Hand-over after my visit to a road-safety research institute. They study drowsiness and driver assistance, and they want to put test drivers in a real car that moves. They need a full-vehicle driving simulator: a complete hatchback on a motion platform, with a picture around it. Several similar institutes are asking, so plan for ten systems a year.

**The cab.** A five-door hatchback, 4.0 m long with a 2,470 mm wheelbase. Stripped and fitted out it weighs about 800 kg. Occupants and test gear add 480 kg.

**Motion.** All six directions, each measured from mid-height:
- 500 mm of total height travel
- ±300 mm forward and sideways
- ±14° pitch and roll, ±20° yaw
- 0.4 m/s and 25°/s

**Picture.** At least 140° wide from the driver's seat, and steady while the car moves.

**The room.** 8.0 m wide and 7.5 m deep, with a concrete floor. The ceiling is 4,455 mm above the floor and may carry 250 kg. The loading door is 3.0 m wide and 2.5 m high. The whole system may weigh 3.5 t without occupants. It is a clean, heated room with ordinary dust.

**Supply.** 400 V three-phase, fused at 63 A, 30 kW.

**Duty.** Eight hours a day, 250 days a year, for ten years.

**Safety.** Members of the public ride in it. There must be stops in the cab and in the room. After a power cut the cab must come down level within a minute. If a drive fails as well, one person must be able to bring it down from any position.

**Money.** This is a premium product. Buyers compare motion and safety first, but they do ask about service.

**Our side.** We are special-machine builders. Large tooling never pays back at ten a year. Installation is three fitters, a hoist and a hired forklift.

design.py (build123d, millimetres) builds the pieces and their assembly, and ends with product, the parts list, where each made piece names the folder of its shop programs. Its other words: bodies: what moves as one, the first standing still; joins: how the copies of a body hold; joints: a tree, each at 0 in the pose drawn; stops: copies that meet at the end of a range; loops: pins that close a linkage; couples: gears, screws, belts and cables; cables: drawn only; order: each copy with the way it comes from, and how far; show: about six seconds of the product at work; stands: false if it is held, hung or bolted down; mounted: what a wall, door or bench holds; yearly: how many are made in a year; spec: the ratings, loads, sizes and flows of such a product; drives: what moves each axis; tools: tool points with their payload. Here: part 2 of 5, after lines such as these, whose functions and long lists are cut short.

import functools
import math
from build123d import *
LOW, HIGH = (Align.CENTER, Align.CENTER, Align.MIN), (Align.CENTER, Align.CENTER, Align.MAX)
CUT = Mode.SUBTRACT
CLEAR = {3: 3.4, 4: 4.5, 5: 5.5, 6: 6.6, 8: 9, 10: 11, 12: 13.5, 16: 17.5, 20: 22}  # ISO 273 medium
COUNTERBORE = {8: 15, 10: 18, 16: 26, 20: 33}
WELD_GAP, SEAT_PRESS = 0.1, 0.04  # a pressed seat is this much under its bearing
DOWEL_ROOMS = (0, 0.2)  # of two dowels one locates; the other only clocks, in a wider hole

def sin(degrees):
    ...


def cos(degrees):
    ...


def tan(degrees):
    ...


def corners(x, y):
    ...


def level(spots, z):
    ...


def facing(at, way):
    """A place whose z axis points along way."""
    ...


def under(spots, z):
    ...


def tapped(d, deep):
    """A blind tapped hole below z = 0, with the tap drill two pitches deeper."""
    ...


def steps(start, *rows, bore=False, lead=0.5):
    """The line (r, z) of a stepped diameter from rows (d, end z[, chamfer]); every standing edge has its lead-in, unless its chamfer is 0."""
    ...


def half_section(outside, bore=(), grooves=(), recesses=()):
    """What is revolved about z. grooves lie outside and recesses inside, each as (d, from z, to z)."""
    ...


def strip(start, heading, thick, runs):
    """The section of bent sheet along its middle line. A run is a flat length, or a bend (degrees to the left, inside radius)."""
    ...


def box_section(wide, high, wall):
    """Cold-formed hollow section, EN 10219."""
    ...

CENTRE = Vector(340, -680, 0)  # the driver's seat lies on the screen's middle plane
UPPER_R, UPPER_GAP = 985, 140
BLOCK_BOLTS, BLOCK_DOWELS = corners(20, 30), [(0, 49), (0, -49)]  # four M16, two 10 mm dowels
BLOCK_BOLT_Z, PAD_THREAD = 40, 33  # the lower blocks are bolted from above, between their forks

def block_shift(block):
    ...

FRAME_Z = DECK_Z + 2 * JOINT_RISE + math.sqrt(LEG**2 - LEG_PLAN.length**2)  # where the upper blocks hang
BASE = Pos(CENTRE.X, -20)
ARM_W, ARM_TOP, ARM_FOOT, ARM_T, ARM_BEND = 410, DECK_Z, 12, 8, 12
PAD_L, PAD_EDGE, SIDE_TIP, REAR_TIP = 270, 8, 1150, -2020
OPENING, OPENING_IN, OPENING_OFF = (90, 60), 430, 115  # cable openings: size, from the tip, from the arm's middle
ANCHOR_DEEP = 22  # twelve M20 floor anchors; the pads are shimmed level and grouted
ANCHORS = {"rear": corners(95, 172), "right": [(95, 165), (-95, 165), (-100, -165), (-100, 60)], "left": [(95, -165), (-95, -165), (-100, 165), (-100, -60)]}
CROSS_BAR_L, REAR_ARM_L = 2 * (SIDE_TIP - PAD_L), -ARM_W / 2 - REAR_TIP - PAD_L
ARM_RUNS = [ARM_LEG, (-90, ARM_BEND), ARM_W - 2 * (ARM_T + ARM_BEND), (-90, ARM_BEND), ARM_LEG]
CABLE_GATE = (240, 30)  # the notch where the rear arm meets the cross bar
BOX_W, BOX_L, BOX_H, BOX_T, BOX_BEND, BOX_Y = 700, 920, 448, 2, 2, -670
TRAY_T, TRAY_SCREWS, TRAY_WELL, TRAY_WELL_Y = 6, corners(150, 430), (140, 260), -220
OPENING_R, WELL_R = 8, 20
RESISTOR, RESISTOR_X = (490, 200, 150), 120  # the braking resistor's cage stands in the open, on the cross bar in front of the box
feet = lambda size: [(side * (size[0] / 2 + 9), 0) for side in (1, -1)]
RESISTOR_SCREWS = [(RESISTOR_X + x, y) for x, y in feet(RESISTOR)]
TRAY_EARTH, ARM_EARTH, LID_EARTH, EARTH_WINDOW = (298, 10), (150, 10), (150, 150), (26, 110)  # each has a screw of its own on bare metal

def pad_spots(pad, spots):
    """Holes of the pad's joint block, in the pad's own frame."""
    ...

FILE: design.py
def make_pad(pad):
    with BuildPart() as block:
        Box(PAD_L, ARM_W, ARM_TOP, align=LOW)
        chamfer(block.edges().group_by(Axis.Z)[-1].sort_by(Axis.X)[1:], PAD_EDGE)
        with Locations(*level(ANCHORS[pad], ARM_TOP)):
            CounterBoreHole(CLEAR[20] / 2, COUNTERBORE[20] / 2, ANCHOR_DEEP)
        with Locations(*level(pad_spots(pad, BLOCK_BOLTS), ARM_TOP)):
            add(tapped(16, PAD_THREAD), mode=CUT)
        for spot, room in zip(level(pad_spots(pad, BLOCK_DOWELS), ARM_TOP), DOWEL_ROOMS):
            with Locations(spot):
                Hole((10 + room) / 2)
    return block.part


def channel(start):
    return Plane.YZ.offset(start) * strip((ARM_T / 2 - ARM_W / 2, ARM_FOOT), 90, ARM_T, ARM_RUNS)


BAR_OPENINGS = corners(SIDE_TIP - OPENING_IN, OPENING_OFF)
ARM_OPENINGS = [(-REAR_TIP - OPENING_IN, y) for y in (OPENING_OFF, -OPENING_OFF)]  # the rear arm's x runs toward its tip
ARM_WELL, ARM_TAPS = (-BOX_Y - TRAY_WELL_Y, 0), [((-BOX_Y - y, x), d) for (x, y), d in [*((spot, 8) for spot in TRAY_SCREWS), (ARM_EARTH, 5)]]


def make_cross_bar():
    with BuildPart() as bar:
        extrude(channel(-CROSS_BAR_L / 2), amount=CROSS_BAR_L, dir=(1, 0, 0))
        with BuildSketch(Plane.XY.offset(ARM_TOP)):
            with Locations(*BAR_OPENINGS):
                RectangleRounded(*OPENING, OPENING_R)
            with Locations(*RESISTOR_SCREWS):
                Circle(2.5)
        extrude(amount=-ARM_T, mode=CUT)
        with Locations((0, -ARM_W / 2, ARM_FOOT)):
            Box(CABLE_GATE[0], 2 * ARM_T, CABLE_GATE[1], align=LOW, mode=CUT)
    return bar.part


def make_rear_arm():
    with BuildPart() as arm:
        extrude(channel(ARM_W / 2), amount=REAR_ARM_L, dir=(1, 0, 0))
        with BuildSketch(Plane.XY.offset(ARM_TOP)):
            with Locations(*ARM_OPENINGS):
                RectangleRounded(*OPENING, OPENING_R)
            with Locations(ARM_WELL):
                RectangleRounded(*TRAY_WELL[::-1], WELL_R)
            for spot, d in ARM_TAPS:
                with Locations(spot):
                    Circle(d / 2)
        extrude(amount=-ARM_T, mode=CUT)
    return arm.part


# ---- Central box with the drives. Its origin lies on the floor under its middle; all inside it ----
BOX = BASE * Pos(0, BOX_Y)
TRAY_Z = ARM_TOP + TRAY_T
BOX_NOTCH, BOX_KNEE = (ARM_W + 4, ARM_TOP + 1), BOX_T + BOX_BEND
WALL_RUNS = [BOX_L - BOX_KNEE - BOX_T, (90, BOX_BEND), BOX_W - BOX_KNEE]  # a side, then an end
LID_PLAY, RIVET_HOLE = 1, 7  # the heads of the lid's rivet nuts fill its play
WALL_H = BOX_H - 0.3  # the lid rests on the walls by its bends
LID_DROP, LID_SCREW_YS, LID_SCREW_Z = 35, (300, -300), BOX_H - 20
FANS, FAN_SCREWS, FAN_SIDE, FAN_T, FAN_HOLE, FILTER_T = [(-300, 250), (-140, 250)], corners(52.5, 52.5), 120, 38, 114, 10
SLOT_W, SLOT_PITCH, SLOT_L = 6, 10, 140
VENT_SLOTS = [(x, 250 + k * SLOT_PITCH) for x in (-170, 0, 170) for k in range(12)]
HOST_AT, MAINS_AT, SWITCH_LEAD_AT, RESISTOR_LEAD_AT, BUNDLE_AT = (390, 360), (285, 300), (150, 300), (-80, 200), (0, 415)  # three in the right wall, one in the front, one in the lid
PANEL_HOLE, GLAND_HOLE, SMALL_GLAND_HOLE = 22.3, 40.2, 20.2
FOOT_T, TERMINAL_H = 4.5, 12
# name: (body x, y, z), places on the tray; each has a foot at both ends in x
MODULES = {"Servo drive": ((170, 90, 240), [(x, y) for x in (190, -190) for y in (-340, -220, -100)]),
           "Mains filter": ((250, 70, 135), [(110, 380)]), "Motion controller": ((150, 100, 90), [(-245, 380)]), "Battery unit": ((170, 110, 140), [(-235, 130)]),
           "Park converter": ((160, 98, 38), [(-235, 10)]), "Link diode": ((50, 30, 30), [(-20, -55)])}
DIN_W, DIN_H, DIN_BACK, DIN_T = 35, 7.5, 27, 1  # EN 60715 TH 35-7.5
# One rail carries the mains, the other only 24 V. Rail: length, place, and its units, each with (width, length, height above the tray) and its places along the rail
DIN_RAILS = {"DIN rail": (480, (62, 270), [("Power supply", (86, 125, 128), -113), ("Auxiliary breaker", (36, 80, 80), -50), ("Circuit breaker", (54, 80, 80), -3, 53),
                                           ("Contactor", (55, 120, 125), 110), ("Terminal block", (124, 60, 55), 204)]),
             "Control rail": (420, (95, 135), [("Fuse terminals", (76, 80, 70), -50), ("Safety relay", (45, 100, 120), 60), ("Control terminals", (84, 60, 55), 190)])}
RAIL_UNITS = {name: (size, [(x, at[1]) for x in xs]) for _, at, units in DIN_RAILS.values() for name, size, *xs in units}
rail_ends = lambda length: [(side * (length / 2 - 10), 0) for side in (1, -1)]
LUG_T, TOOTH_WASHER, EARTH_STUD, STUD_FLANGE, RAIL_CATCH = 1, (5.3, 10, 0.6), 10, (12, 1), 0.7
BOARD_AT, BOARD, BOARD_HOLES, STANDOFF_L, STANDOFF_D = (0, 10), (160, 70, 1.6), corners(75, 30), 14, 4.2
BOARD_INLET, BOARD_LOWER, BOARD_SELECT, BOARD_PLUG_XS, BOARD_PLUG_Y = (-70, 2), (-70, -14), (-55, -30), range(-40, 61, 20), 8
shifted = lambda at, spots: [(at[0] + x, at[1] + y) for x, y in spots]
MODULE_SCREWS = [spot for size, places in MODULES.values() for at in places for spot in shifted(at, feet(size))]
RAIL_SCREWS = [spot for length, at, _ in DIN_RAILS.values() for spot in shifted(at, rail_ends(length))]
TRAY_TAPS = [*MODULE_SCREWS, *RAIL_SCREWS, TRAY_EARTH]
# The cab's bundle plugs into the lid and hangs from a mast in a free loop, 1,280 long; the car's floor gets 1,150 from the mast at most.
# In every pose the loop stays 70 or more above the lid, bends no tighter than 6 diameters, and is too short to reach the braking resistor
LID_FACE, MAST_W, MAST_T, MAST_BEND, MAST_Y, MAST_Z, MAST_HEAD, MAST_FOOT, MAST_WINDOW = BOX_H + BOX_T, 120, 5, 5, 310, 860, 45, 135, 60
MAST_KNEE, MAST_SCREWS = MAST_T + MAST_BEND, [(x, y) for y in (350, 425) for x in (47, -47)]
MAST_TOE, MAST_RUNS = MAST_Y + MAST_KNEE + MAST_FOOT, [MAST_FOOT, (-90, MAST_BEND), MAST_Z + MAST_HEAD - LID_FACE - MAST_KNEE]
CAB_SOCKET_IN, CAB_SOCKET_FLANGE, CAB_SOCKET_OUT, CAB_PLUG_TOP = 20, 5, 25, 100


def make_box_wall(fittings):
    """The left side and the back; with its fittings and turned half round, the right side and the front."""
    with BuildPart() as wall:
        extrude(strip((BOX_T / 2 - BOX_W / 2, BOX_L / 2 - BOX_T), -90, BOX_T, WALL_RUNS), amount=WALL_H, dir=(0, 0, 1))
        with Locations((0, -BOX_L / 2, 0)):
            Box(BOX_NOTCH[0], 2 * BOX_T, BOX_NOTCH[1], align=LOW, mode=CUT)
        with BuildSketch(Plane.YZ.offset(-BOX_W / 2)):
            for (y, z), d in wall_holes(fittings):
                with Locations((-y, z)):
                    Circle(d / 2)
        extrude(amount=BOX_T, mode=CUT)
        if fittings:
            with BuildSketch(Plane.XZ.offset(BOX_L / 2)):
                with Locations(*VENT_SLOTS):
                    SlotOverall(SLOT_L, SLOT_W)
                with Locations((-RESISTOR_LEAD_AT[0], RESISTOR_LEAD_AT[1])):
                    Circle(SMALL_GLAND_HOLE / 2)
            extrude(amount=-BOX_T, mode=CUT)
    return wall.part


def wall_holes(fittings):
    holes = [((y, LID_SCREW_Z), RIVET_HOLE) for y in LID_SCREW_YS]
    fans = [hole for fan in FANS for hole in [(fan, FAN_HOLE), *((at, CLEAR[4]) for at in shifted(fan, FAN_SCREWS))]]
    return holes + fittings * [(HOST_AT, PANEL_HOLE), (MAINS_AT, GLAND_HOLE), (SWITCH_LEAD_AT, SMALL_GLAND_HOLE), *fans]


TRAY = (BOX_W - 2 * BOX_T - 2 * WELD_GAP, BOX_L - 2 * BOX_T - 2 * WELD_GAP)


def make_box_tray():
    with BuildPart() as tray:
        with BuildSketch(Plane.XY.offset(ARM_TOP)):
            RectangleRounded(*TRAY, 4)
            with Locations((0, TRAY_WELL_Y)):
                RectangleRounded(*TRAY_WELL, WELL_R, mode=CUT)
            with Locations(ARM_EARTH):
                RectangleRounded(*EARTH_WINDOW, OPENING_R, mode=CUT)
            for at, d in [(at, CLEAR[8]) for at in TRAY_SCREWS] + [(at, 5) for at in TRAY_TAPS] + [(at, STANDOFF_D) for at in shifted(BOARD_AT, BOARD_HOLES)]:
                with Locations(at):
                    Circle(d / 2, mode=CUT)
        extrude(amount=TRAY_T)
    return tray.part


LID_FLAT, LID_LEG = (BOX_W + 2 * (LID_PLAY - BOX_BEND), BOX_L + 2 * (LID_PLAY - BOX_BEND)), LID_DROP - BOX_KNEE


def make_box_lid():
    with BuildPart() as lid:
        for plane, (wide, long) in ((Plane.XZ, LID_FLAT), (Plane.YZ, LID_FLAT[::-1])):
            section = strip((-wide / 2 - BOX_BEND - BOX_T / 2, BOX_H + BOX_T - LID_DROP), 90, BOX_T, [LID_LEG, (-90, BOX_BEND), wide, (-90, BOX_BEND), LID_LEG])
            extrude(plane * section, amount=long / 2, both=True)
        with Locations(*[(0, y, LID_SCREW_Z) for y in LID_SCREW_YS]):
            Cylinder(CLEAR[5] / 2, 2 * BOX_W, rotation=(0, 90, 0), mode=CUT)
        with Locations((*BUNDLE_AT, LID_FACE)):
            Hole(GLAND_HOLE / 2)
        with Locations(*level(MAST_SCREWS, LID_FACE)):
            Hole(CLEAR[6] / 2)
    return lid.part


def make_cable_mast():
    with BuildPart() as mast:
        extrude(Plane.YZ * strip((MAST_TOE, LID_FACE + MAST_T / 2), 180, MAST_T, MAST_RUNS), amount=MAST_W / 2, both=True)
        for spots, d in ((MAST_SCREWS, CLEAR[6]), ([BUNDLE_AT], MAST_WINDOW)):
            with Locations(*level(spots, LID_FACE + MAST_T)):
                Hole(d / 2, MAST_T)
        with Locations(facing((0, MAST_Y, MAST_Z), (0, -1, 0))):
            Hole(GLAND_HOLE / 2, MAST_T)
    return mast.part


def make_cab_socket():
    with BuildPart() as socket:
        revolve(half_section(steps(-CAB_SOCKET_IN, (40, 0), (52, CAB_SOCKET_FLANGE), (40, CAB_SOCKET_OUT))), axis=Axis.Z)
    return socket.part


def make_cab_plug():
    """Drawn in one with its coupling nut"""
    with BuildPart() as plug:
        revolve(half_section(steps(CAB_SOCKET_FLANGE, (46, CAB_SOCKET_OUT + 10), (42, CAB_PLUG_TOP - 20), (36, CAB_PLUG_TOP), lead=1)), axis=Axis.Z)
        Cylinder(20, CAB_SOCKET_OUT + 3, align=LOW, mode=CUT)
    return plug.part


def make_module(size, terminals=True):
    with BuildPart() as module:
        Box(*size, align=LOW)
        Box(size[0] + 36, 24, FOOT_T, align=LOW)
        with Locations(*level(feet(size), FOOT_T)):
            Hole(CLEAR[5] / 2)
        if terminals:
            with Locations(*[(0, side * size[1] / 4, size[2]) for side in (1, -1)]):
                Box(0.8 * size[0], 14, TERMINAL_H, align=LOW)
    return module.part


def make_din_rail(length):
    with BuildPart() as rail:
        Box(length, DIN_BACK, DIN_H, align=LOW)
        with Locations((0, 0, DIN_H)):
            Box(length, DIN_W, DIN_T, align=HIGH)
            Box(length, DIN_BACK - 2 * DIN_T, DIN_H - DIN_T, align=HIGH, mode=CUT)
        with Locations(*level(rail_ends(length), DIN_T)):
            Hole(CLEAR[5] / 2)
    return rail.part


def make_rail_unit(size):
    """A unit that snaps over the rail's lips, with its terminals on top; z = 0 is the tray."""
    wide, long, high = size
    with BuildPart() as unit:
        with Locations((0, 0, high)):
            Box(wide, long, high - DIN_H + 3 * DIN_T, align=HIGH)
        with Locations((0, 0, DIN_H)):
            Box(wide, DIN_W, DIN_T, align=HIGH, mode=CUT)
            Box(wide, DIN_W - 2 * RAIL_CATCH, DIN_H, align=HIGH, mode=CUT)
        with Locations(*[(0, side * long / 4, high) for side in (1, -1)]):
            Box(0.8 * wide, 14, TERMINAL_H, align=LOW)
    return unit.part


def make_host_socket():
    with BuildPart() as socket:
        revolve(half_section(steps(-22, (22, 0), (30, 3), (24, 14))), axis=Axis.Z)
        with Locations((0, 0, 14)):
            Hole(9, 11)
    return socket.part


def make_braking_resistor():
    """The cage's inside is left out"""
    long, wide, high = RESISTOR
    with BuildPart() as resistor:
        add(make_module(RESISTOR, False))
        with Locations((0, 0, high)):
            with GridLocations(2 * SLOT_PITCH, 0, 22, 1):
                Box(SLOT_PITCH, wide - 30, high / 2, align=HIGH, mode=CUT)
    return resistor.part


def make_earth_lug():
    with BuildPart() as lug:
        with BuildSketch():
            with Locations((0, 8)):
                SlotCenterToCenter(16, 10, rotation=90)
            Circle(CLEAR[5] / 2, mode=CUT)
        extrude(amount=LUG_T)
        with Locations((0, 16, 3.5)):
            Cylinder(3.4, 12, rotation=(90, 0, 0))
    return lug.part


def make_earth_stud():
    with BuildPart() as stud:
        Cylinder(STUD_FLANGE[0] / 2, STUD_FLANGE[1], align=HIGH)
        Cylinder(2.5, EARTH_STUD, align=LOW)
    return stud.part


def make_brake_board():
    with BuildPart() as board:
        with BuildSketch():
            Rectangle(*BOARD[:2])
            with Locations(*BOARD_HOLES):
                Circle(1.6, mode=CUT)
        extrude(amount=BOARD[2])
    return board.part


def make_fan():
    with BuildPart() as fan:
        with BuildSketch():
            RectangleRounded(FAN_SIDE, FAN_SIDE, 6)
            Circle(FAN_SIDE / 2 - 2.2, mode=CUT)
            with Locations(*FAN_SCREWS):
                Circle(2, mode=CUT)
        extrude(amount=FAN_T)
        Cylinder(27, FAN_T, align=LOW)
        with PolarLocations(42.5, 4, 45):
            Box(33, 6, 4.5, align=LOW)
        with Locations((0, 0, 22)):
            with PolarLocations(40, 5):
                Box(30, 30, 1.5, rotation=(40, 0, 0))
    return fan.part


def make_fan_filter():
    """A finger guard; the mat that clips into it is left out"""
    with BuildPart() as guard:
        with BuildSketch():
            RectangleRounded(FAN_SIDE + 5, FAN_SIDE + 5, 8)
            with GridLocations(0, SLOT_PITCH, 1, 10):
                Rectangle(FAN_HOLE - 2, SLOT_PITCH - 2, mode=CUT)
            with Locations(*FAN_SCREWS):
                Circle(CLEAR[4])
                Circle(CLEAR[4] / 2, mode=CUT)
        extrude(amount=FILTER_T)
    return guard.part


def make_panel_head(collar, head, high, grip=False):
    """The outer half of a 22 mm panel switch: a mushroom, a rotary grip or a key."""
    with BuildPart() as unit:
        revolve(half_section(steps(-14, (22, 0), (collar, 11), (20, 14), (head, 20 if grip else high, 2))), axis=Axis.Z)
        if grip:
            Box(10, head, high, align=LOW)
    return unit.part


def make_panel_contacts(wide, deep):
    with BuildPart() as contacts:
        Box(wide, wide, deep, align=HIGH)
        Cylinder(11, 14, align=HIGH, mode=CUT)
    return contacts.part


GLAND_BORE, SMALL_GLAND_BORE = 22, 12  # drawn tight on their cables
GLAND_RISE, BELL_MOUTH = 1.15, 10  # height in thread diameters; radius


def make_gland(d, bore, mouth=0):
    """mouth: the radius of a bell mouth, for a cable that moves."""
    tail, neck, top = -0.35 * d, 0.55 * d, GLAND_RISE * d
    with BuildPart() as gland:
        revolve(half_section(steps(tail, (d, 0), (1.15 * d, neck), (1.3 * d, top, d / 10)), [(bore / 2, tail), (bore / 2, top)]), axis=Axis.Z)
        if mouth:
            fillet(gland.edges().filter_by(GeomType.CIRCLE).group_by(Axis.Z)[-1].sort_by(SortBy.RADIUS)[0], mouth)
        with BuildSketch():
            RegularPolygon(0.66 * d, 6, major_radius=False)
            Circle(bore / 2, mode=CUT)
        extrude(amount=neck / 2)
    return gland.part


# ---- Upper frame: a plate over each pair of legs, three side beams under them, two bearers for the car on top ----
CORNER_T, CORNER_OUT, CORNER_IN, CORNER_HALF = 20, 1065, 700, 215
CORNER_OUTLINE = [(CORNER_HALF, CORNER_OUT), (-CORNER_HALF, CORNER_OUT)] + [(side * (CORNER_HALF + (CORNER_OUT - CORNER_IN) * tan(30)), CORNER_IN) for side in (-1, 1)]
CORNER_BOLTS, CORNER_DOWELS = (shifted((0, UPPER_R + block_shift("upper")), spots) for spots in (BLOCK_BOLTS, BLOCK_DOWELS))
BEAM, BEAM_L, BEAM_R = (80, 100, 8), 1260, 660
BEARER, BEARER_L, BEARER_YS = (100, 40, 5), 1440, (800, -420)  # from the platform's centre
BEARER_BOLTS, BEARER_ACCESS = (-510, -410, 410, 510), 24
BEARER_Z = FRAME_Z + CORNER_T


def make_corner_plate():
    with BuildPart() as plate:
        with BuildSketch():
            Polygon(*CORNER_OUTLINE, align=None)
            for spots, d in ((CORNER_BOLTS, CLEAR[16]), *(([spot], 10 + room) for spot, room in zip(CORNER_DOWELS, DOWEL_ROOMS))):
                with Locations(*spots):
                    Circle(d / 2, mode=CUT)
        extrude(amount=CORNER_T)
    return plate.part


def make_side_beam():
    with BuildPart() as beam:
        extrude(Plane.YZ * box_section(*BEAM), amount=BEAM_L / 2, both=True)
    return beam.part


def make_bearer():
    with BuildPart() as bearer:
        extrude(Plane.YZ * box_section(*BEARER), amount=BEARER_L / 2, both=True)
        with Locations(*[(x, 0, 0) for x in BEARER_BOLTS]):
            Cylinder(CLEAR[12] / 2, BEARER[1], align=LOW, mode=CUT)
            Cylinder(BEARER_ACCESS / 2, BEARER[1], align=HIGH, mode=CUT)
    return bearer.part


# ---- Cab: a bought five-door hatchback. x across, y forward of the front axle, z above the tyres' tread ----
WHEELBASE, TYRE_D, TYRE_W, RIM_D, WHEEL_FACE = 2470, 603, 185, 410, 825  # 185/60 R15
ARCH_R, ARCH_BACK, ARCH_RISE = 350, 590, 15
ARCH_Z = TYRE_D / 2 + ARCH_RISE
CAR_FLOOR, CAR_WALL, CABIN_FLOOR, FIREWALL = 200, 40, 280, -230
SUMP_OPENING = (800, 560)  # the empty engine bay is open below
# Feature lines round the right half of the body, from the nose to the tail
FLOOR_LINE = [(0, 740, 200), (340, 700, 200), (630, 540, 200), (775, 230, 200), (785, -450, 200), (785, -1400, 200), (785, -2150, 200), (760, -2640, 200), (640, -2820, 200), (370, -2860, 200), (0, -2870, 200)]
SILL_LINE = [(0, 830, 235), (370, 790, 235), (680, 610, 235), (820, 250, 235), (815, -450, 235), (815, -1400, 235), (820, -2180, 240), (805, -2730, 270), (695, -2975, 290), (390, -3075, 310), (0, -3100, 310)]
DOOR_LINE = [(0, 830, 420), (365, 785, 420), (660, 590, 420), (820, 230, 420), (818, -450, 420), (818, -1400, 420), (832, -2200, 430), (820, -2750, 450), (710, -3030, 460), (400, -3145, 460), (0, -3170, 460)]
BUMPER_LINE = [(0, 810, 600), (355, 765, 600), (645, 560, 610), (822, 200, 620), (838, -450, 630), (840, -1400, 640), (842, -2200, 650), (815, -2750, 650), (705, -3030, 650), (400, -3145, 650), (0, -3170, 650)]
TAILGATE_LINE = [(0, 780, 690), (340, 735, 690), (625, 530, 710), (812, 180, 730), (838, -450, 740), (840, -1400, 760), (838, -2200, 770), (800, -2740, 750), (680, -2990, 735), (390, -3090, 715), (0, -3115, 710)]
SHOULDER_LINE = [(0, 720, 800), (325, 675, 805), (600, 480, 835), (785, 150, 865), (826, -450, 880), (828, -1400, 915), (820, -2200, 960), (775, -2720, 970), (660, -2950, 955), (380, -3050, 950), (0, -3080, 945)]
BONNET_LINE = [(0, 320, 985), (300, 290, 980), (585, 170, 975), (750, -70, 985), (795, -500, 960), (795, -1400, 985), (785, -2200, 1035), (740, -2700, 1050), (628, -2920, 1035), (365, -3020, 1030), (0, -3050, 1025)]
BELT_LINE = [(0, -210, 1105), (290, -235, 1100), (560, -315, 1075), (725, -440, 1040), (762, -700, 1030), (762, -1420, 1055), (750, -2200, 1110), (705, -2680, 1125), (600, -2890, 1095), (350, -2985, 1085), (0, -3015, 1080)]
GLASS_LINE = [(0, -600, 1315), (270, -620, 1310), (520, -690, 1290), (665, -780, 1270), (700, -1000, 1260), (705, -1500, 1270), (680, -2150, 1290), (620, -2570, 1280), (545, -2745, 1265), (320, -2830, 1265), (0, -2855, 1265)]
CANT_LINE = [(0, -1000, 1485), (240, -1015, 1480), (460, -1060, 1468), (580, -1130, 1450), (612, -1280, 1465), (618, -1600, 1480), (595, -2080, 1462), (535, -2430, 1432), (480, -2570, 1420), (290, -2630, 1430), (0, -2650, 1435)]
ROOF_LINE = [(0, -1190, 1535), (200, -1200, 1533), (380, -1230, 1526), (480, -1290, 1518), (515, -1400, 1530), (520, -1650, 1535), (500, -2030, 1518), (460, -2330, 1485), (410, -2480, 1470), (250, -2540, 1485), (0, -2555, 1490)]
VAULT_LINE = [(0, -1400, 1560), (110, -1408, 1560), (210, -1435, 1558), (265, -1480, 1558), (290, -1550, 1563), (295, -1700, 1564), (290, -1900, 1561), (265, -2080, 1552), (225, -2180, 1544), (135, -2220, 1545), (0, -2230, 1546)]
CROWN_LINE = [(0, -1620, 1570), (20, -1622, 1570), (38, -1628, 1570), (48, -1640, 1570), (53, -1660, 1570), (54, -1690, 1570), (53, -1730, 1570), (48, -1765, 1570), (40, -1783, 1570), (24, -1790, 1570), (0, -1792, 1570)]
CAR_LINES = [FLOOR_LINE, SILL_LINE, DOOR_LINE, BUMPER_LINE, TAILGATE_LINE, SHOULDER_LINE, BONNET_LINE, BELT_LINE, GLASS_LINE, CANT_LINE, ROOF_LINE, VAULT_LINE, CROWN_LINE]
CAR_HALF = (840, 2000, 690)  # half of the body's width, length and height
CAR_MIDDLE = (0, -1165, 885)


SIDE_WINDOWS = [[(-640, 1050), (-700, 1160), (-880, 1305), (-1220, 1425), (-1545, 1455), (-1555, 1090)],
                [(-1650, 1097), (-1650, 1457), (-1950, 1452), (-2190, 1425), (-2390, 1350), (-2540, 1215), (-2480, 1160), (-2030, 1120)]]  # y, z
REAR_WINDOW = [(280, 1405), (455, 1392), (540, 1240), (570, 1105), (300, 1100)]  # x, z
WINDSCREEN = [(150, -265), (330, -295), (560, -385), (625, -500), (560, -800), (470, -1040), (240, -1000)]  # x, y
TAIL_LAMP, TAIL_LAMP_FRONT = [(520, 800), (900, 785), (900, 1035), (590, 1058), (537, 950)], -2790  # x, z
HEAD_LAMP, HEAD_LAMP_BACK = [(360, 665), (900, 715), (900, 850), (600, 825), (385, 780)], 270
GRILLES, GRILLE_BACK = [[(345, 690), (345, 770)], [(430, 330), (500, 500)]], 560
DOOR_SEAMS = [[(-560, 1010), (-490, 820), (-470, 580), (-480, 290), (-2020, 290), (-2050, 470), (-2170, 665), (-2380, 890), (-2440, 1150)], [(-1450, 294), (-1470, 850), (-1590, 1090), (-1600, 1470)]]
TAILGATE_SEAM, TAILGATE_SIDE = [(-525, 795), (-440, 722), (440, 722), (525, 795)], [(500, 1420), (580, 1250), (610, 1075)]  # x, z
BUMPER_SEAM, BUMPER_CREASE = [(-2870, 775), (-2775, 700), (-2740, 600)], [(400, 425), (680, 365)]  # y, z and x, z
BONNET_SEAM = [(665, -350), (690, -50), (570, 400), (330, 610), (-330, 610), (-570, 400), (-690, -50), (-665, -350)]
SEAM_W, SEAM_DEEP, GLASS_IN, GLASS_T, LAMP_DEEP = 8, 10, 4, 8, 20
DOOR_SCOOP, SCOOP_DEEP = [(-530, 800), (-1340, 720), (-2080, 635), (-2010, 480), (-1985, 340), (-515, 345)], 5  # y, z
QUARTER_VENT, TAILGATE_RECESS, RECESS_DEEP = [(-2665, 1010), (-2610, 905), (-2580, 745), (-2680, 895)], [(400, 735), (300, 775)], 14  # y, z and x, z
COWL, COWL_DEEP = ([(610, -295), (350, -205), (160, -175)], [(590, -375), (335, -275), (150, -245)]), 28  # the air slot before the windscreen, its front and back edge: x, y
LAMP_GAP, LAMP_GAP_FRONT = [(595, 1050), (570, 1050), (522, 952), (504, 784), (900, 768), (900, 830), (600, 830)], -2860  # round each tail lamp's inner and lower edge: x, z
WAIST_CREASE, TAILGATE_CREASE, CREASE_DEEP = [(-520, 865), (-1320, 905), (-2370, 930)], [(-430, 820), (430, 820)], 3  # y, z and x, z
LAMP_RING, LAMP_RING_AT, LAMP_RING_W = (85, 68), (632, 966), 12  # x, z
FLARE, FLARE_FOOT, FLARE_PROUD = [(ARCH_R, 856), (368, 856), (450, 810), (450, 700), (ARCH_R, 700)], 245, 18  # from the arch's middle, x
SKIRT, SKIRT_YS = [(770, 205), (850, 205), (850, 235), (822, 275), (770, 275)], (-360, -2110)  # x, z
SPLITTER, SPLITTER_ZS = [(380, 820), (700, 635), (815, 440), (835, 350)], (215, 240)  # x, y
SPOILER = [(-2380, 1495), (-2380, 1425), (-2620, 1430), (-2702, 1440), (-2702, 1455), (-2560, 1490)]  # y, z
SPOILER_W, SPOILER_TIP, SPOILER_PLAN_R, SPOILER_TOP, SPOILER_CROWN_R = 1000, -2700, 1000, 1495, 2500
PLATE, PLATE_Y, PLATE_Z, PLATE_CORNER = (520, 130), -3146, 548, 40
HANDLES, HANDLE_X = [(-1335, 868), (-2215, 888)], 822
HANDLE_CUP_R, HANDLE_CUP_X, HANDLE_CUP_RISE = 150, 816, 15
MIRROR_AT, MIRROR = (885, -800, 1150), (170, 70, 115)
EXHAUST_AT = (400, -3090, 275)
CAR = Pos(CENTRE.X, 830, BEARER_Z + BEARER[1] - CAR_FLOOR)
CAR_BOLTS = [(x, CENTRE.Y + y - CAR.position.Y) for y in BEARER_YS for x in BEARER_BOLTS]  # in the welded-in floor reinforcement
WHEELS = [facing((side * WHEEL_FACE, y, TYRE_D / 2), (side, 0, 0)) for y in (0, -WHEELBASE) for side in (1, -1)]
HUB_IN, HUB_D = 60, 140
# The cab's inside
DRIVER_X, FLOOR_HOLE = -CENTRE.X, (0, -1680)
DASH_HOLE, CAR_EARTH, FLOOR_THREAD = (DRIVER_X, -497), (70, -1450), 16
DASH_BACK, DASH_ZS, DASH_SHELF, CONSOLE = -680, (620, 1000), 700, (200, 620, 220)
COLUMN_RAKE, BRACKET_T, BRACKET_BEND, BRACKET_W, BRACKET_FOOT, BRACKET_RISE, COLUMN_UP = 25, 8, 10, 150, 60, 215, 145
BRACKET_RUNS = [BRACKET_FOOT, (90 - COLUMN_RAKE, BRACKET_BEND), BRACKET_RISE]
BRACKET_AT, BRACKET_SCREWS, COLUMN_SCREWS = (DRIVER_X, -665, DASH_SHELF), [(55, 28), (-55, 28)], corners(45, 45)
BRACKET_KNEE = Vector(0, BRACKET_FOOT + BRACKET_BEND * cos(COLUMN_RAKE), BRACKET_T + BRACKET_BEND * (1 - sin(COLUMN_RAKE)))
COLUMN = Plane(BRACKET_KNEE + Vector(0, sin(COLUMN_RAKE), cos(COLUMN_RAKE)) * COLUMN_UP, x_dir=(1, 0, 0), z_dir=(0, -cos(COLUMN_RAKE), sin(COLUMN_RAKE))).location
COLUMN_HOLE, COLUMN_L, STEERING_D = 60, 340, 370
INTERFACE_AT, INTERFACE, CAB_STOP_AT, CAB_STOP = (0, -1330), (170, 160, 90), (0, -800), (70, 70, 55)
PEDAL_BOX_AT, PEDAL_BOX, PEDAL_XS, PEDAL_L, PEDAL_LEANS = (DRIVER_X, -450), (330, 140, 70), (-110, 0, 110), 170, (-5, 15)  # leans: forward from upright, at rest and pressed
SELECTOR_AT, SELECTOR, SELECTOR_L, SELECTOR_LEANS = (-40, -1060), (80, 120, 60), 150, (-12, 12)
LEVER_W, LEVER_T, LEVER_PIN, LEVER_Z = 24, 14, 10, 30
FLOOR_SCREWS = [*shifted(INTERFACE_AT, feet(INTERFACE)), *shifted(PEDAL_BOX_AT, feet(PEDAL_BOX))]
CONSOLE_SCREWS, CONSOLE_Z = [*shifted(CAB_STOP_AT, feet(CAB_STOP)), *shifted(SELECTOR_AT, feet(SELECTOR))], CABIN_FLOOR + CONSOLE[2]


def faired(points, square=False):
    """The Bezier points of a curve through the given ones that never overshoots them; square: its ends run along x."""
    rates = [[v - u for u, v in zip(a, b)] for a, b in zip(points, points[1:])]
    first, last = ([rate[0], 0, 0] if square else rate for rate in (rates[0], rates[-1]))
    slopes = [first, *([2 * p * q / (p + q) if p * q > 0 else 0 for p, q in zip(a, b)] for a, b in zip(rates, rates[1:])), last]
    return [tuple(v + way * s / 3 for v, s in zip(point, slope)) for point, slope in zip(points, slopes) for way in (-1, 0, 1)][1:-1]


@functools.cache
def car_skin(inset=0):
    """The body's outer solid, or one that lies about inset inside it."""
    shrunk = lambda line: [tuple(m + (v - m) * (1 - inset / h) for v, m, h in zip(p, CAR_MIDDLE, CAR_HALF)) for p in line]
    net = [faired(column) for column in zip(*(faired(shrunk(line), True) for line in CAR_LINES))]
    right = [Face.make_bezier_surface([column[j:j + 4] for column in net[i:i + 4]]) for i in range(0, len(net) - 1, 3) for j in range(0, len(net[0]) - 1, 3)]
    rim = lambda j: [Edge.make_bezier(*[(side * column[j][0], *column[j][1:]) for column in net[i:i + 4]]) for side in (1, -1) for i in range(0, len(net) - 1, 3)]
    return Solid(Shell(right + [face.mirror(Plane.YZ) for face in right] + [Face(Wire(rim(j))) for j in (0, -1)])).fix()


def prism(plane, outline, start, end, corner=0):
    face = Face(Wire.make_polygon(outline))
    face = face.fillet_2d(corner, face.vertices()) if corner else face
    return Solid.extrude(plane.offset(start) * face, plane.z_dir * (end - start))


def both_sides(half):
    return half + [(-x, v) for x, v in half[::-1]]


def thin(line):
    """A seam's outline along a line."""
    points = [Vector(*p) for p in line]
    ways = [(b - a).normalized() for a, b in zip(points, points[1:])]
    across = [(a + b).normalized().rotate(Axis.Z, 90) * SEAM_W / 2 for a, b in zip(ways[:1] + ways, ways + ways[-1:])]
    return [p + n for p, n in zip(points, across)] + [p - n for p, n in zip(points, across)][::-1]


@functools.cache
def opening(name):
    """The prism that cuts a window or a lamp's seat; those at the side are the right ones."""
    return {"front window": lambda: prism(Plane.YZ, SIDE_WINDOWS[0], 470, 900, 25), "rear side window": lambda: prism(Plane.YZ, SIDE_WINDOWS[1], 470, 900, 25),
            "rear window": lambda: prism(Plane.XZ, both_sides(REAR_WINDOW), 2560, 3100, 25), "windscreen": lambda: prism(Plane.XY, both_sides(WINDSCREEN), 1040, 1600, 25),
            "tail lamp": lambda: prism(Plane.XZ, TAIL_LAMP, -TAIL_LAMP_FRONT, 3200, 15), "head lamp": lambda: prism(Plane.XZ, HEAD_LAMP, -900, -HEAD_LAMP_BACK, 15),
            "grille": lambda: prism(Plane.XZ, both_sides(GRILLES[0]), -900, -GRILLE_BACK, 15), "intake": lambda: prism(Plane.XZ, both_sides(GRILLES[1]), -900, -GRILLE_BACK, 15)}[name]()


def pair(shape):
    return [shape, shape.mirror(Plane.YZ)]


@functools.cache
def lamp_seat(name):
    return opening(name) - car_skin(LAMP_DEEP)


def mirror_housing():
    with BuildPart() as housing:
        with Locations(MIRROR_AT):
            Box(*MIRROR)
        fillet(housing.edges().filter_by(Axis.Y), 30)
        fillet(housing.edges().group_by(Axis.Y)[-1], 25)
        with Locations(Vector(MIRROR_AT) - (80, -5, 85)):
            Box(150, 45, 36, rotation=(0, -48, 0))
    return housing.part


def door_handle(y, z):
    return prism(Plane.YZ, [(y - 100, z - 16), (y + 100, z - 16), (y + 100, z + 16), (y - 100, z + 16)], HANDLE_X - 12, HANDLE_X + 38, 14)


def roof_spoiler():
    """Bowed in plan and crowned across, so that it runs out into the roof."""
    with BuildPart() as spoiler:
        with BuildSketch(Plane.YZ):
            Polygon(*SPOILER, align=None)
        extrude(amount=SPOILER_W / 2, both=True)
        with Locations((0, SPOILER_TIP + SPOILER_PLAN_R, SPOILER_TOP)):
            Cylinder(SPOILER_PLAN_R, SPOILER_W, mode=Mode.INTERSECT)
        with Locations((0, SPOILER_TIP, SPOILER_TOP - SPOILER_CROWN_R)):
            Cylinder(SPOILER_CROWN_R, SPOILER_W, rotation=(90, 0, 0), mode=Mode.INTERSECT)
    return spoiler.part

def arch_flare(y):
    """The lip round a right wheel's arch."""
    with BuildPart() as flare:
        with BuildSketch(Plane.XY.offset(ARCH_Z)):
            Polygon(*[(x, y + r) for r, x in FLARE], align=None)
        revolve(axis=Axis((0, y, ARCH_Z), (1, 0, 0)))
        split(bisect_by=Plane.XY.offset(FLARE_FOOT))
        add(car_skin(-FLARE_PROUD), mode=Mode.INTERSECT)
    return flare.part


def plate_outline(inset):
    """The number plate's recess, round at its upper corners."""
    with BuildSketch() as outline:
        Rectangle(*[size - 2 * inset for size in PLATE])
        fillet(outline.vertices().group_by(Axis.Y)[-1], PLATE_CORNER - inset)
    return Plane.XZ.offset(-PLATE_Y) * Pos(0, PLATE_Z) * outline.sketch


def make_car_body():
    """Its sheet skins, doors and trim are drawn as one thick wall"""
    arches = [wheel * Pos(0, 0, ARCH_BACK - WHEEL_FACE) for wheel in (Pos(0, 0, ARCH_RISE) * w for w in WHEELS)]
    with BuildPart() as cabin:
        add(car_skin(CAR_WALL))
        with Locations((0, FIREWALL, CABIN_FLOOR)):
            Box(2000, 4000, 2000, align=(Align.CENTER, Align.MAX, Align.MIN), mode=Mode.INTERSECT)
        with Locations(*[arch * Pos(0, 0, -CAR_WALL) for arch in arches]):
            Cylinder(ARCH_R + CAR_WALL, 400, align=LOW, mode=CUT)
    with BuildPart() as bay:
        add(car_skin(CAR_WALL))
        with Locations((0, FIREWALL + CAR_WALL, 0)):
            Box(2 * (ARCH_BACK - CAR_WALL), 2000, 2000, align=(Align.CENTER, Align.MIN, Align.MIN), mode=Mode.INTERSECT)
        with Locations((0, 150, 0)):
            Box(*SUMP_OPENING, CABIN_FLOOR, align=LOW)
    seams = [s for line in (*DOOR_SEAMS, BUMPER_SEAM) for s in pair(prism(Plane.YZ, thin(line), 540, 900))] + pair(prism(Plane.XZ, thin(TAILGATE_SIDE), 2480, 3100))
    seams += [prism(Plane.XZ, thin(line), 2900, 3200) for line in (TAILGATE_SEAM, both_sides(BUMPER_CREASE[::-1]))] + [prism(Plane.XY, thin(BONNET_SEAM), 780, 1150)]
    recesses = [*pair(prism(Plane.YZ, QUARTER_VENT, 700, 900)), prism(Plane.XZ, both_sides(TAILGATE_RECESS), 2950, 3200), *pair(prism(Plane.XZ, LAMP_GAP, -LAMP_GAP_FRONT, 3200))]
    creases = [*pair(prism(Plane.YZ, thin(WAIST_CREASE), 700, 900)), prism(Plane.XZ, thin(TAILGATE_CREASE), 2950, 3200)]
    cowl = prism(Plane.XY, both_sides(COWL[0]) + both_sides(COWL[1])[::-1], 980, 1200)
    with BuildPart() as body:
        add(car_skin())
        add(roof_spoiler())
        add(prism(Plane.XY, both_sides(SPLITTER), *SPLITTER_ZS, 20))
        add(pair(prism(Plane.XZ, SKIRT, *[-y for y in SKIRT_YS])))
        add([flare for y in (0, -WHEELBASE) for flare in pair(arch_flare(y))])
        add([cabin.part, bay.part, opening("rear window"), opening("windscreen"), *pair(opening("front window")), *pair(opening("rear side window"))], mode=CUT)
        add([lamp_seat("grille"), lamp_seat("intake"), *pair(lamp_seat("tail lamp")), *pair(lamp_seat("head lamp"))], mode=CUT)
        for outlines, deep in ((pair(prism(Plane.YZ, DOOR_SCOOP, 700, 900, 40)), SCOOP_DEEP), (creases, CREASE_DEEP), (seams, SEAM_DEEP), (recesses, RECESS_DEEP), ([cowl], COWL_DEEP)):
            add([outline - car_skin(deep) for outline in outlines], mode=CUT)
        with Locations(*[(side * (HANDLE_CUP_X + HANDLE_CUP_R), y, z + HANDLE_CUP_RISE) for y, z in HANDLES for side in (1, -1)]):
            Sphere(HANDLE_CUP_R, mode=CUT)
        add([part for shape in (mirror_housing(), *(door_handle(*at) for at in HANDLES)) for part in pair(shape)])
        with Locations(*arches):
            Cylinder(ARCH_R, 400, align=LOW, mode=CUT)
        with Locations(*[wheel * Pos(0, 0, -HUB_IN) for wheel in WHEELS]):
            Cylinder(HUB_D / 2, WHEEL_FACE - HUB_IN - ARCH_BACK + 5, align=HIGH)
        extrude(plate_outline(0), amount=60, dir=(0, -1, 0), mode=CUT)
        with Locations(facing(EXHAUST_AT, (0, -1, 0))):
            Cylinder(30, 260, align=HIGH)
            Cylinder(25, 60, align=HIGH, mode=CUT)
        with Locations(*level(CAR_BOLTS, CAR_FLOOR)):
            Cylinder(6, 40, align=LOW, mode=CUT)
        with Locations((*FLOOR_HOLE, CABIN_FLOOR)):
            Cylinder(19, CABIN_FLOOR, align=HIGH, mode=CUT)
        with Locations(Pos(*FLOOR_HOLE, CABIN_FLOOR), *under([FLOOR_HOLE], CAR_FLOOR)):
            Cylinder(20, FLOOR_THREAD, align=HIGH, mode=CUT)
        with Locations(*level([*FLOOR_SCREWS, CAR_EARTH], CABIN_FLOOR)):
            Cylinder(2.5, 12, align=HIGH, mode=CUT)
    return body.part


def make_car_glass(name, side=1):
    with BuildPart() as glass:
        add((car_skin(GLASS_IN) & opening(name)) - car_skin(GLASS_IN + GLASS_T))
        if side < 0:
            mirror(about=Plane.YZ, mode=Mode.REPLACE)
    return glass.part


def make_car_lamp(name, side=1, proud=4):
    with BuildPart() as lamp:
        add(lamp_seat(name) & car_skin(-proud))
        if name == "tail lamp":
            with BuildSketch(Plane.XZ.offset(-TAIL_LAMP_FRONT), mode=Mode.PRIVATE) as ring:
                with Locations(LAMP_RING_AT):
                    RectangleRounded(*LAMP_RING, 2 * LAMP_RING_W)
                    RectangleRounded(*[size - 2 * LAMP_RING_W for size in LAMP_RING], LAMP_RING_W, mode=CUT)
            add(extrude(ring.sketch, amount=400, mode=Mode.PRIVATE) - car_skin(), mode=CUT)
        if side < 0:
            mirror(about=Plane.YZ, mode=Mode.REPLACE)
    return lamp.part


def make_number_plate():
    with BuildPart() as plate:
        extrude(plate_outline(5), amount=4, dir=(0, -1, 0))
    return plate.part


def make_flat_trim(wide, high, thick, corner):
    """A mirror's glass."""
    with BuildPart() as trim:
        with BuildSketch():
            RectangleRounded(wide, high, corner)
        extrude(amount=thick)
    return trim.part


RIM_SEAT, RIM_DISH = RIM_D / 2 - 14, 22
TREAD_GROOVES, TREAD_PITCH, SHOULDER_SLOTS, SHOULDER_SLOT = 4, 30, 48, (20, 6, 76)


def make_tyre():
    with BuildPart() as tyre:
        with BuildSketch(Plane.XZ) as section:
            Polygon((RIM_SEAT, -12), (RIM_D / 2, -12), (RIM_D / 2 + 2, -4), (TYRE_D / 2 - 50, 4), (TYRE_D / 2, -8), (TYRE_D / 2, 8 - TYRE_W), (TYRE_D / 2 - 50, -4 - TYRE_W),
                    (RIM_D / 2 + 2, 4 - TYRE_W), (RIM_D / 2, 12 - TYRE_W), (RIM_SEAT, 12 - TYRE_W), align=None)
            fillet(section.vertices().group_by(Axis.X)[-1], 28)
            with Locations((TYRE_D / 2, -TYRE_W / 2)):
                with GridLocations(0, TREAD_PITCH, 1, TREAD_GROOVES):
                    Rectangle(14, 8, mode=CUT)
        revolve(axis=Axis.Z)
        with Locations((0, 0, 0), (0, 0, -TYRE_W)):
            with PolarLocations(TYRE_D / 2, SHOULDER_SLOTS, 180 / SHOULDER_SLOTS):
                Box(*SHOULDER_SLOT, mode=CUT)
    return tyre.part


def make_rim():
    with BuildPart() as rim:
        revolve(half_section([(RIM_D / 2 - 1, z) for z in (-TYRE_W, 0)], [(RIM_SEAT - 6, z) for z in (-TYRE_W, 0)], grooves=[(2 * RIM_SEAT, 12 - TYRE_W, -12)]), axis=Axis.Z)
        with BuildSketch(Plane.XY.offset(-3)):
            with PolarLocations(0, 5, 10):
                for side in (1, -1):
                    with Locations(Location((40, side * 12), side * 14)):
                        Rectangle(146, 15, align=(Align.MIN, Align.CENTER))
        extrude(amount=-2 * RIM_DISH)
        Cylinder(58, HUB_IN, align=HIGH)
        Cone(40, RIM_SEAT - 8, RIM_DISH, align=HIGH, mode=CUT)
    return rim.part


def make_brake_disc():
    with BuildPart() as disc:
        with Locations((0, 0, -HUB_IN - 2)):
            Cylinder(RIM_SEAT - 14, 20, align=HIGH)
            Cylinder(HUB_D / 2, 20, align=HIGH, mode=CUT)
    return disc.part


def make_dashboard():
    """With its console in one; the bracket's screws go into its steel cross beam"""
    with BuildPart() as dash:
        with Locations((0, FIREWALL, DASH_ZS[0])):
            Box(1080, FIREWALL - DASH_BACK, DASH_ZS[1] - DASH_ZS[0], align=(Align.CENTER, Align.MAX, Align.MIN))
        fillet(dash.edges().filter_by(Axis.X).group_by(Axis.Z)[-1].sort_by(Axis.Y)[0], 70)
        with Locations((0, DASH_BACK + 80, CABIN_FLOOR)):
            Box(CONSOLE[0], 80, DASH_ZS[0] - CABIN_FLOOR, align=(Align.CENTER, Align.MAX, Align.MIN))
            Box(*CONSOLE, align=(Align.CENTER, Align.MAX, Align.MIN))
        with Locations((DRIVER_X, DASH_BACK, DASH_SHELF)):
            Box(BRACKET_W + 30, 310, 400, align=(Align.CENTER, Align.MIN, Align.MIN), mode=CUT)
        with Locations(*level(shifted(BRACKET_AT, BRACKET_SCREWS), DASH_SHELF)):
            Hole(4, 20)
        with Locations((*DASH_HOLE, DASH_SHELF)):
            Hole(10, DASH_SHELF - DASH_ZS[0])
        with Locations(*level(CONSOLE_SCREWS, CONSOLE_Z)):
            Hole(2.5, 12)
    return dash.part


def make_lever_case(size, xs, leans):
    """The fixed half of the pedal box or the gear selector. The ends of each slot stop its lever; springs and sensors are left out"""
    with BuildPart() as case:
        add(make_module(size, False))
        with BuildSketch(*[Plane.YZ.offset(x) for x in xs]):
            with Locations((0, LEVER_Z)):
                Circle(LEVER_W / 2 + 0.2)
                for lean in leans:
                    Rectangle(LEVER_W, size[2], rotation=-lean, align=(Align.CENTER, Align.MIN))
                Circle(LEVER_PIN / 2, mode=CUT)
        extrude(amount=LEVER_T / 2 + 0.1, both=True, mode=CUT)
    return case.part


def make_lever(length, knob=False):
    """A pedal, or the gear lever; its pin lies on the x axis."""
    with BuildPart() as lever:
        with BuildSketch(Plane.YZ):
            SlotCenterPoint((0, length / 2), (0, 0), LEVER_W)
            Circle(LEVER_PIN / 2 + 0.03, mode=CUT)
        extrude(amount=LEVER_T / 2, both=True)
        if knob:
            with Locations((0, 0, length)):
                Sphere(LEVER_W)
        else:
            with Locations(Location((0, -LEVER_W / 2, length), (-25, 0, 0))):
                Box(60, LEVER_T, 70)
    return lever.part


def make_car_seat(wide, back):
    with BuildPart() as seat:
        with BuildSketch(Plane.YZ) as side:
            Polygon((0, 0), (0, 270), (-440, 220), (-440 - back * tan(18), 220 + back), (-560 - back * tan(18), 200 + back), (-540, 0), align=None)
            fillet(side.vertices().filter_by(lambda v: v.Y > 0), 45)
        extrude(amount=wide / 2, both=True)
    return seat.part


def make_steering_bracket():
    with BuildPart() as bracket:
        extrude(Plane.YZ * strip((0, BRACKET_T / 2), 0, BRACKET_T, BRACKET_RUNS), amount=BRACKET_W / 2, both=True)
        with Locations(*level(BRACKET_SCREWS, BRACKET_T)):
            Hole(CLEAR[8] / 2, BRACKET_T)
        with Locations(COLUMN):
            Hole(COLUMN_HOLE / 2, BRACKET_T)
            with Locations(*COLUMN_SCREWS):
                Hole(CLEAR[8] / 2, BRACKET_T)
    return bracket.part


def make_steering_motor():
    with BuildPart() as motor:
        with BuildSketch(Plane.XY.offset(-BRACKET_T)):
            RectangleRounded(120, 120, 14)
        extrude(amount=-130)
        Cylinder(COLUMN_HOLE / 2 - 0.3, BRACKET_T, align=HIGH)
        Hole(15.03, 100)
        with Locations(*level(COLUMN_SCREWS, -BRACKET_T)):
            Cylinder(4, 16, align=HIGH, mode=CUT)
    return motor.part


def make_steering_shaft():
    with BuildPart() as shaft:
        revolve(half_section(steps(-99.9, (30, COLUMN_L))), axis=Axis.Z)
        with Locations((0, 0, COLUMN_L)):
            Hole(6, 30)
            with Locations((20, 0, 0), (-20, 0, 0)):
                Box(16, 30, 30, align=HIGH, mode=CUT)  # flats for the wheel's hub
    return shaft.part


def make_steering_wheel():
    with BuildPart() as wheel:
        with Locations((0, 0, COLUMN_L)):
            Torus(STEERING_D / 2 - 15, 15)
            with PolarLocations(0, 3, 0, 270, rotate=True):
                Box(40, STEERING_D / 2 - 15, 12, align=(Align.CENTER, Align.MAX, Align.CENTER), rotation=(0, 0, -90))
            with Locations((0, 0, 10)):
                Cylinder(45, 38, align=HIGH)
                Hole(CLEAR[12] / 2)
        with BuildSketch(Plane.XY.offset(COLUMN_L)):
            Circle(15.02)
            Rectangle(24.04, 40, mode=Mode.INTERSECT)
        extrude(amount=-30, mode=CUT)
    return wheel.part


def make_cab_stop_button():
    with BuildPart() as button:
        revolve(half_section(steps(0, (22, 14), (40, 32, 4))), axis=Axis.Z)
    return button.part


# ---- Screen: seven bolted sections, each a welded truss with three rolled panels bonded to its inner rails. A section is drawn about +y ----
SCREEN_R, SCREEN_H, SCREEN_DEEP, SECTIONS = 3380, 4400, 200, 7
SECTION = 180 / SECTIONS
SKIRT_H, IMAGE_H = 1510, 2330
BANDS = {"skirt": (0, SKIRT_H), "image": (SKIRT_H, IMAGE_H), "header": (SKIRT_H + IMAGE_H, SCREEN_H - SKIRT_H - IMAGE_H)}  # foot, height
# A strap is bonded behind every level seam, with the same elastic adhesive as on the rails and uprights; the seams are filled, sanded and painted over on site
SKIN_T, SKIN_SEAM, STRAP_W, STRAP_PLAY = 2, 0.4, 60, 1
RAIL, RAIL_WALL, LEVELS = 40, 2, 5
LEVEL_ZS = [RAIL / 2 + k * (SCREEN_H - RAIL) / (LEVELS - 1) for k in range(LEVELS)]
RAIL_RS = {"inner": SCREEN_R + SKIN_T + RAIL / 2, "outer": SCREEN_R + SCREEN_DEEP - RAIL / 2}
SPLICE_L, SPLICE_T, SPLICE_R = 190, 6, SCREEN_R + SCREEN_DEEP / 2
BOLT_RS = (SPLICE_R - 40, SPLICE_R + 40)
POST = 25
# At both edges of a section, uprights of the rails' tube are welded between the inner rails. Lifted flat it then bears 40 MPa; standing, it leans 2 under its own weight and is shimmed plumb
UPRIGHT_L, UPRIGHT_IN = LEVEL_ZS[1] - LEVEL_ZS[0] - RAIL, 8
END_POST, END_CAP_T = (SCREEN_DEEP, 40, 6), 2
END_HOLES = [(r - SPLICE_R, END_POST[1] / 2, z) for z in LEVEL_ZS for r in BOLT_RS]
FOOT_W, FOOT_L, FOOT_PLATE_T, FOOT_HOLE = 100, 117.5, 5, 14  # M12 floor anchor
STRAP_R, STRAP_ZS = SCREEN_R + SKIN_T, (SKIRT_H, SKIRT_H + IMAGE_H)
SWITCH_BOX, SWITCH_BOX_X, SWITCH_BOX_Z, SWITCH_BOX_SCREW_ZS = (160, 120, 360), 25, 1400, (-140, 140)  # behind the right end post, clear of all that moves
SWITCH_HEIGHTS = {"isolator": 100, "stop": 25, "key": -40, "selector": -110}
END_TAPS = END_HOLES + [(SWITCH_BOX_X, END_POST[1] / 2, SWITCH_BOX_Z + z) for z in SWITCH_BOX_SCREW_ZS]


def within_section(radius, short):
    """The angle of what ends so far short of both of its section's edges."""
    return SECTION - 2 * math.degrees(short / radius)


# name: inside radius, angle, height
SKINS = {**{f"{band.title()} panel": (SCREEN_R, within_section(SCREEN_R, SKIN_SEAM / 2), high) for band, (_, high) in BANDS.items()},
         "Level strap": (STRAP_R, within_section(STRAP_R, UPRIGHT_IN + RAIL + STRAP_PLAY), STRAP_W)}


def make_skin(name):
    radius, angle, high = SKINS[name]
    with BuildPart() as skin:
        with BuildSketch(Plane.YZ.rotated((0, 0, -angle / 2))):
            with Locations((radius, 0)):
                Rectangle(SKIN_T, high, align=Align.MIN)
        revolve(axis=Axis.Z, revolution_arc=angle)
    return skin.part


def make_edge_upright():
    with BuildPart() as upright:
        extrude(box_section(RAIL, RAIL, RAIL_WALL), amount=UPRIGHT_L)
    return upright.part


def rail_angle(rail):
    return within_section(RAIL_RS[rail], SPLICE_T + WELD_GAP)


def make_rail(rail):
    with BuildPart() as tube:
        revolve(Rot(0, 0, -rail_angle(rail) / 2) * (Plane.YZ * Pos(RAIL_RS[rail], 0) * box_section(RAIL, RAIL, RAIL_WALL)), axis=Axis.Z, revolution_arc=rail_angle(rail))
    return tube.part


def make_screen_post():
    with BuildPart() as post:
        extrude(box_section(POST, POST, RAIL_WALL), amount=SCREEN_H)
    return post.part


def make_splice_plate():
    with BuildPart() as plate:
        with BuildSketch():
            Rectangle(SPLICE_L, RAIL)
            with Locations(*[(r - SPLICE_R, 0) for r in BOLT_RS]):
                Circle(CLEAR[8] / 2, mode=CUT)
        extrude(amount=SPLICE_T)
    return plate.part


def make_screen_foot():
    with BuildPart() as foot:
        with BuildSketch():
            Rectangle(FOOT_W, FOOT_L)
            Circle(FOOT_HOLE / 2, mode=CUT)
        extrude(amount=FOOT_PLATE_T)
    return foot.part


def make_end_post():
    with BuildPart() as post:
        extrude(box_section(*END_POST), amount=SCREEN_H - END_CAP_T)
        with Locations(*END_TAPS):
            Cylinder(3, 3 * END_POST[2], rotation=(90, 0, 0), mode=CUT)
    return post.part


def make_end_cap():
    with BuildPart() as cap:
        with BuildSketch():
            RectangleRounded(*END_POST[:2], 2 * END_POST[2])
        extrude(amount=END_CAP_T)
    return cap.part


SWITCH_FACES = {name: facing((SWITCH_BOX[0] / 2, SWITCH_BOX[1] / 2, z), (1, 0, 0)) for name, z in SWITCH_HEIGHTS.items()}
# The supply comes in from above; the feed and the control lead leave below
SUPPLY_X, FEED_X, CONTROL_X = 30, -45, 20
SWITCH_ENTRIES = [facing((x, SWITCH_BOX[1] / 2, side * SWITCH_BOX[2] / 2), (0, 0, side)) for x, side in ((SUPPLY_X, 1), (FEED_X, -1), (CONTROL_X, -1))]


def make_switch_box():
    """Its back lies on y = 0."""
    with BuildPart() as box:
        Box(*SWITCH_BOX, align=(Align.CENTER, Align.MIN, Align.CENTER))
        offset(amount=-BOX_T, openings=box.faces().sort_by(Axis.Y)[-1])
        holes = [*((face, PANEL_HOLE) for face in SWITCH_FACES.values()), *zip(SWITCH_ENTRIES, (GLAND_HOLE, GLAND_HOLE, SMALL_GLAND_HOLE))]
        for place, d in holes + [(facing((0, BOX_T, z), (0, 1, 0)), CLEAR[6]) for z in SWITCH_BOX_SCREW_ZS]:
            with Locations(place):
                Hole(d / 2, BOX_T)
    return box.part


def make_switch_box_cover():
    """Its captive screws and its seal are left out"""
    with BuildPart() as cover:
        with BuildSketch(Plane.XZ.offset(-SWITCH_BOX[1])):
            Rectangle(*SWITCH_BOX[::2])
        extrude(amount=-BOX_T)
    return cover.part


# ---- Projector ring: a box truss of four hoops. Its origin lies at the centre of the upper hoops ----
RING = Pos(CENTRE.X, 250, 4325)
HOOP_RS, HOOP_D, HOOP_WALL, RING_DEEP, BAYS = {"outer": 1210, "inner": 660}, 40, 2, 170, 16
BAY = 360 / BAYS
BRACE_D, BRACE_WALL, DIAGONAL_D, DIAGONAL_LEAN = 20, 2, 16, {"outer": 50, "inner": 20}
SPOKE_SPAN = HOOP_RS["outer"] - HOOP_RS["inner"]
DECK_RS, DECK_T, DECK_PARTS = (810, 1105), 2, 4
HANGER_ANGLES, HANGER_H, HANGER_W, HANGER_STEM, CLAMP_W, CLAMP_H, CLAMP_GAP, CLAMP_SCREW = [37.5 + 72 * k for k in range(5)], 120, 20, 36, 84, 30, 1, 31
CLAMP_THREAD = 18
CEILING_PLATE, CEILING_T, CEILING_HOLES = 110, 10, corners(40, 40)  # four M10 ceiling anchors each
PROJECTOR_ANGLES, PROJECTOR_R, PROJECTOR = (217, 270, 323), 860, (400, 400, 150)
PROJECTOR_INSERTS, MOUNT_L, MOUNT_W, MOUNT_T, MOUNT_STUDS = corners(120, 40), 490, 120, 10, [(228, 40), (228, -40), (-228, 0)]
BACK_PANEL, BACK_PANEL_AT, BACK_PANEL_DEEP = (335, 78), (17, -98), 6
PROJECTOR_SOCKETS, SOCKET_BAYS = [(85, PROJECTOR[1] / 2 - 18, -72), (-95, PROJECTOR[1] / 2 - 18, -105)], ((200, 16), (45, 25))  # video, mains
# A projector hangs level. Its bracket is clamped between nuts and spherical washers on three studs:
# the nuts set height (9 each way), pitch (3 degrees) and roll (2 degrees), and the slots set yaw (2.5 degrees)
AIM_W, AIM_T, AIM_DROP, AIM_SLOT, STUD_L, STUD_IN = 140, 5, 32, (32, 12), 70, 9
BALL_SEAT, BALL_WASHER = (24, 5), (17, 7.1)  # DIN 6319 G and C for M8: diameter, top


HOOP_ARCS, HOOP_SEAM = {"outer": 180, "inner": 360}, 5  # the outer hoops are welded from halves


def make_hoop(hoop):
    with BuildPart() as tube:
        with BuildSketch(Plane.XZ):
            with Locations((HOOP_RS[hoop], 0)):
                Circle(HOOP_D / 2)
                Circle(HOOP_D / 2 - HOOP_WALL, mode=CUT)
        revolve(axis=Axis.Z, revolution_arc=HOOP_ARCS[hoop])
    return tube.part


COPE_R, COPE_TIP = HOOP_D / 2 + WELD_GAP, 17.5  # a brace ends this far from the hoop's middle


def make_brace(span):
    """A tube along x, coped at both ends to hoops that run along z."""
    with BuildPart() as brace:
        with BuildSketch(Plane.YZ):
            Circle(BRACE_D / 2)
            Circle(BRACE_D / 2 - BRACE_WALL, mode=CUT)
        extrude(amount=span / 2 - COPE_TIP, both=True)
        with Locations((span / 2, 0, 0), (-span / 2, 0, 0)):
            Cylinder(COPE_R, 2 * BRACE_D, mode=CUT)
    return brace.part


DIAGONAL_RISE = RING_DEEP - HOOP_D


def make_diagonal(hoop):
    """A round bar along x, mitred at both ends."""
    lean = DIAGONAL_LEAN[hoop]
    half = DIAGONAL_RISE / cos(lean) / 2
    with BuildPart() as diagonal:
        with BuildSketch(Plane.YZ):
            Circle(DIAGONAL_D / 2)
        extrude(amount=half + DIAGONAL_D, both=True)
        for end in (1, -1):
            split(bisect_by=Plane((end * half, 0, 0), z_dir=(end * cos(lean), -end * sin(lean), 0)), keep=Keep.BOTTOM)
    return diagonal.part


def diagonal_place(hoop, bay):
    lean, way = DIAGONAL_LEAN[hoop], 1 if bay % 2 == 0 else -1
    radius = math.sqrt(HOOP_RS[hoop] ** 2 - (DIAGONAL_RISE * tan(lean) / 2) ** 2)
    return RING * Rot(0, 0, (bay + 0.5) * BAY) * Plane((radius, 0, -RING_DEEP / 2), x_dir=(0, way * sin(lean), cos(lean)), z_dir=(-way, 0, 0)).location
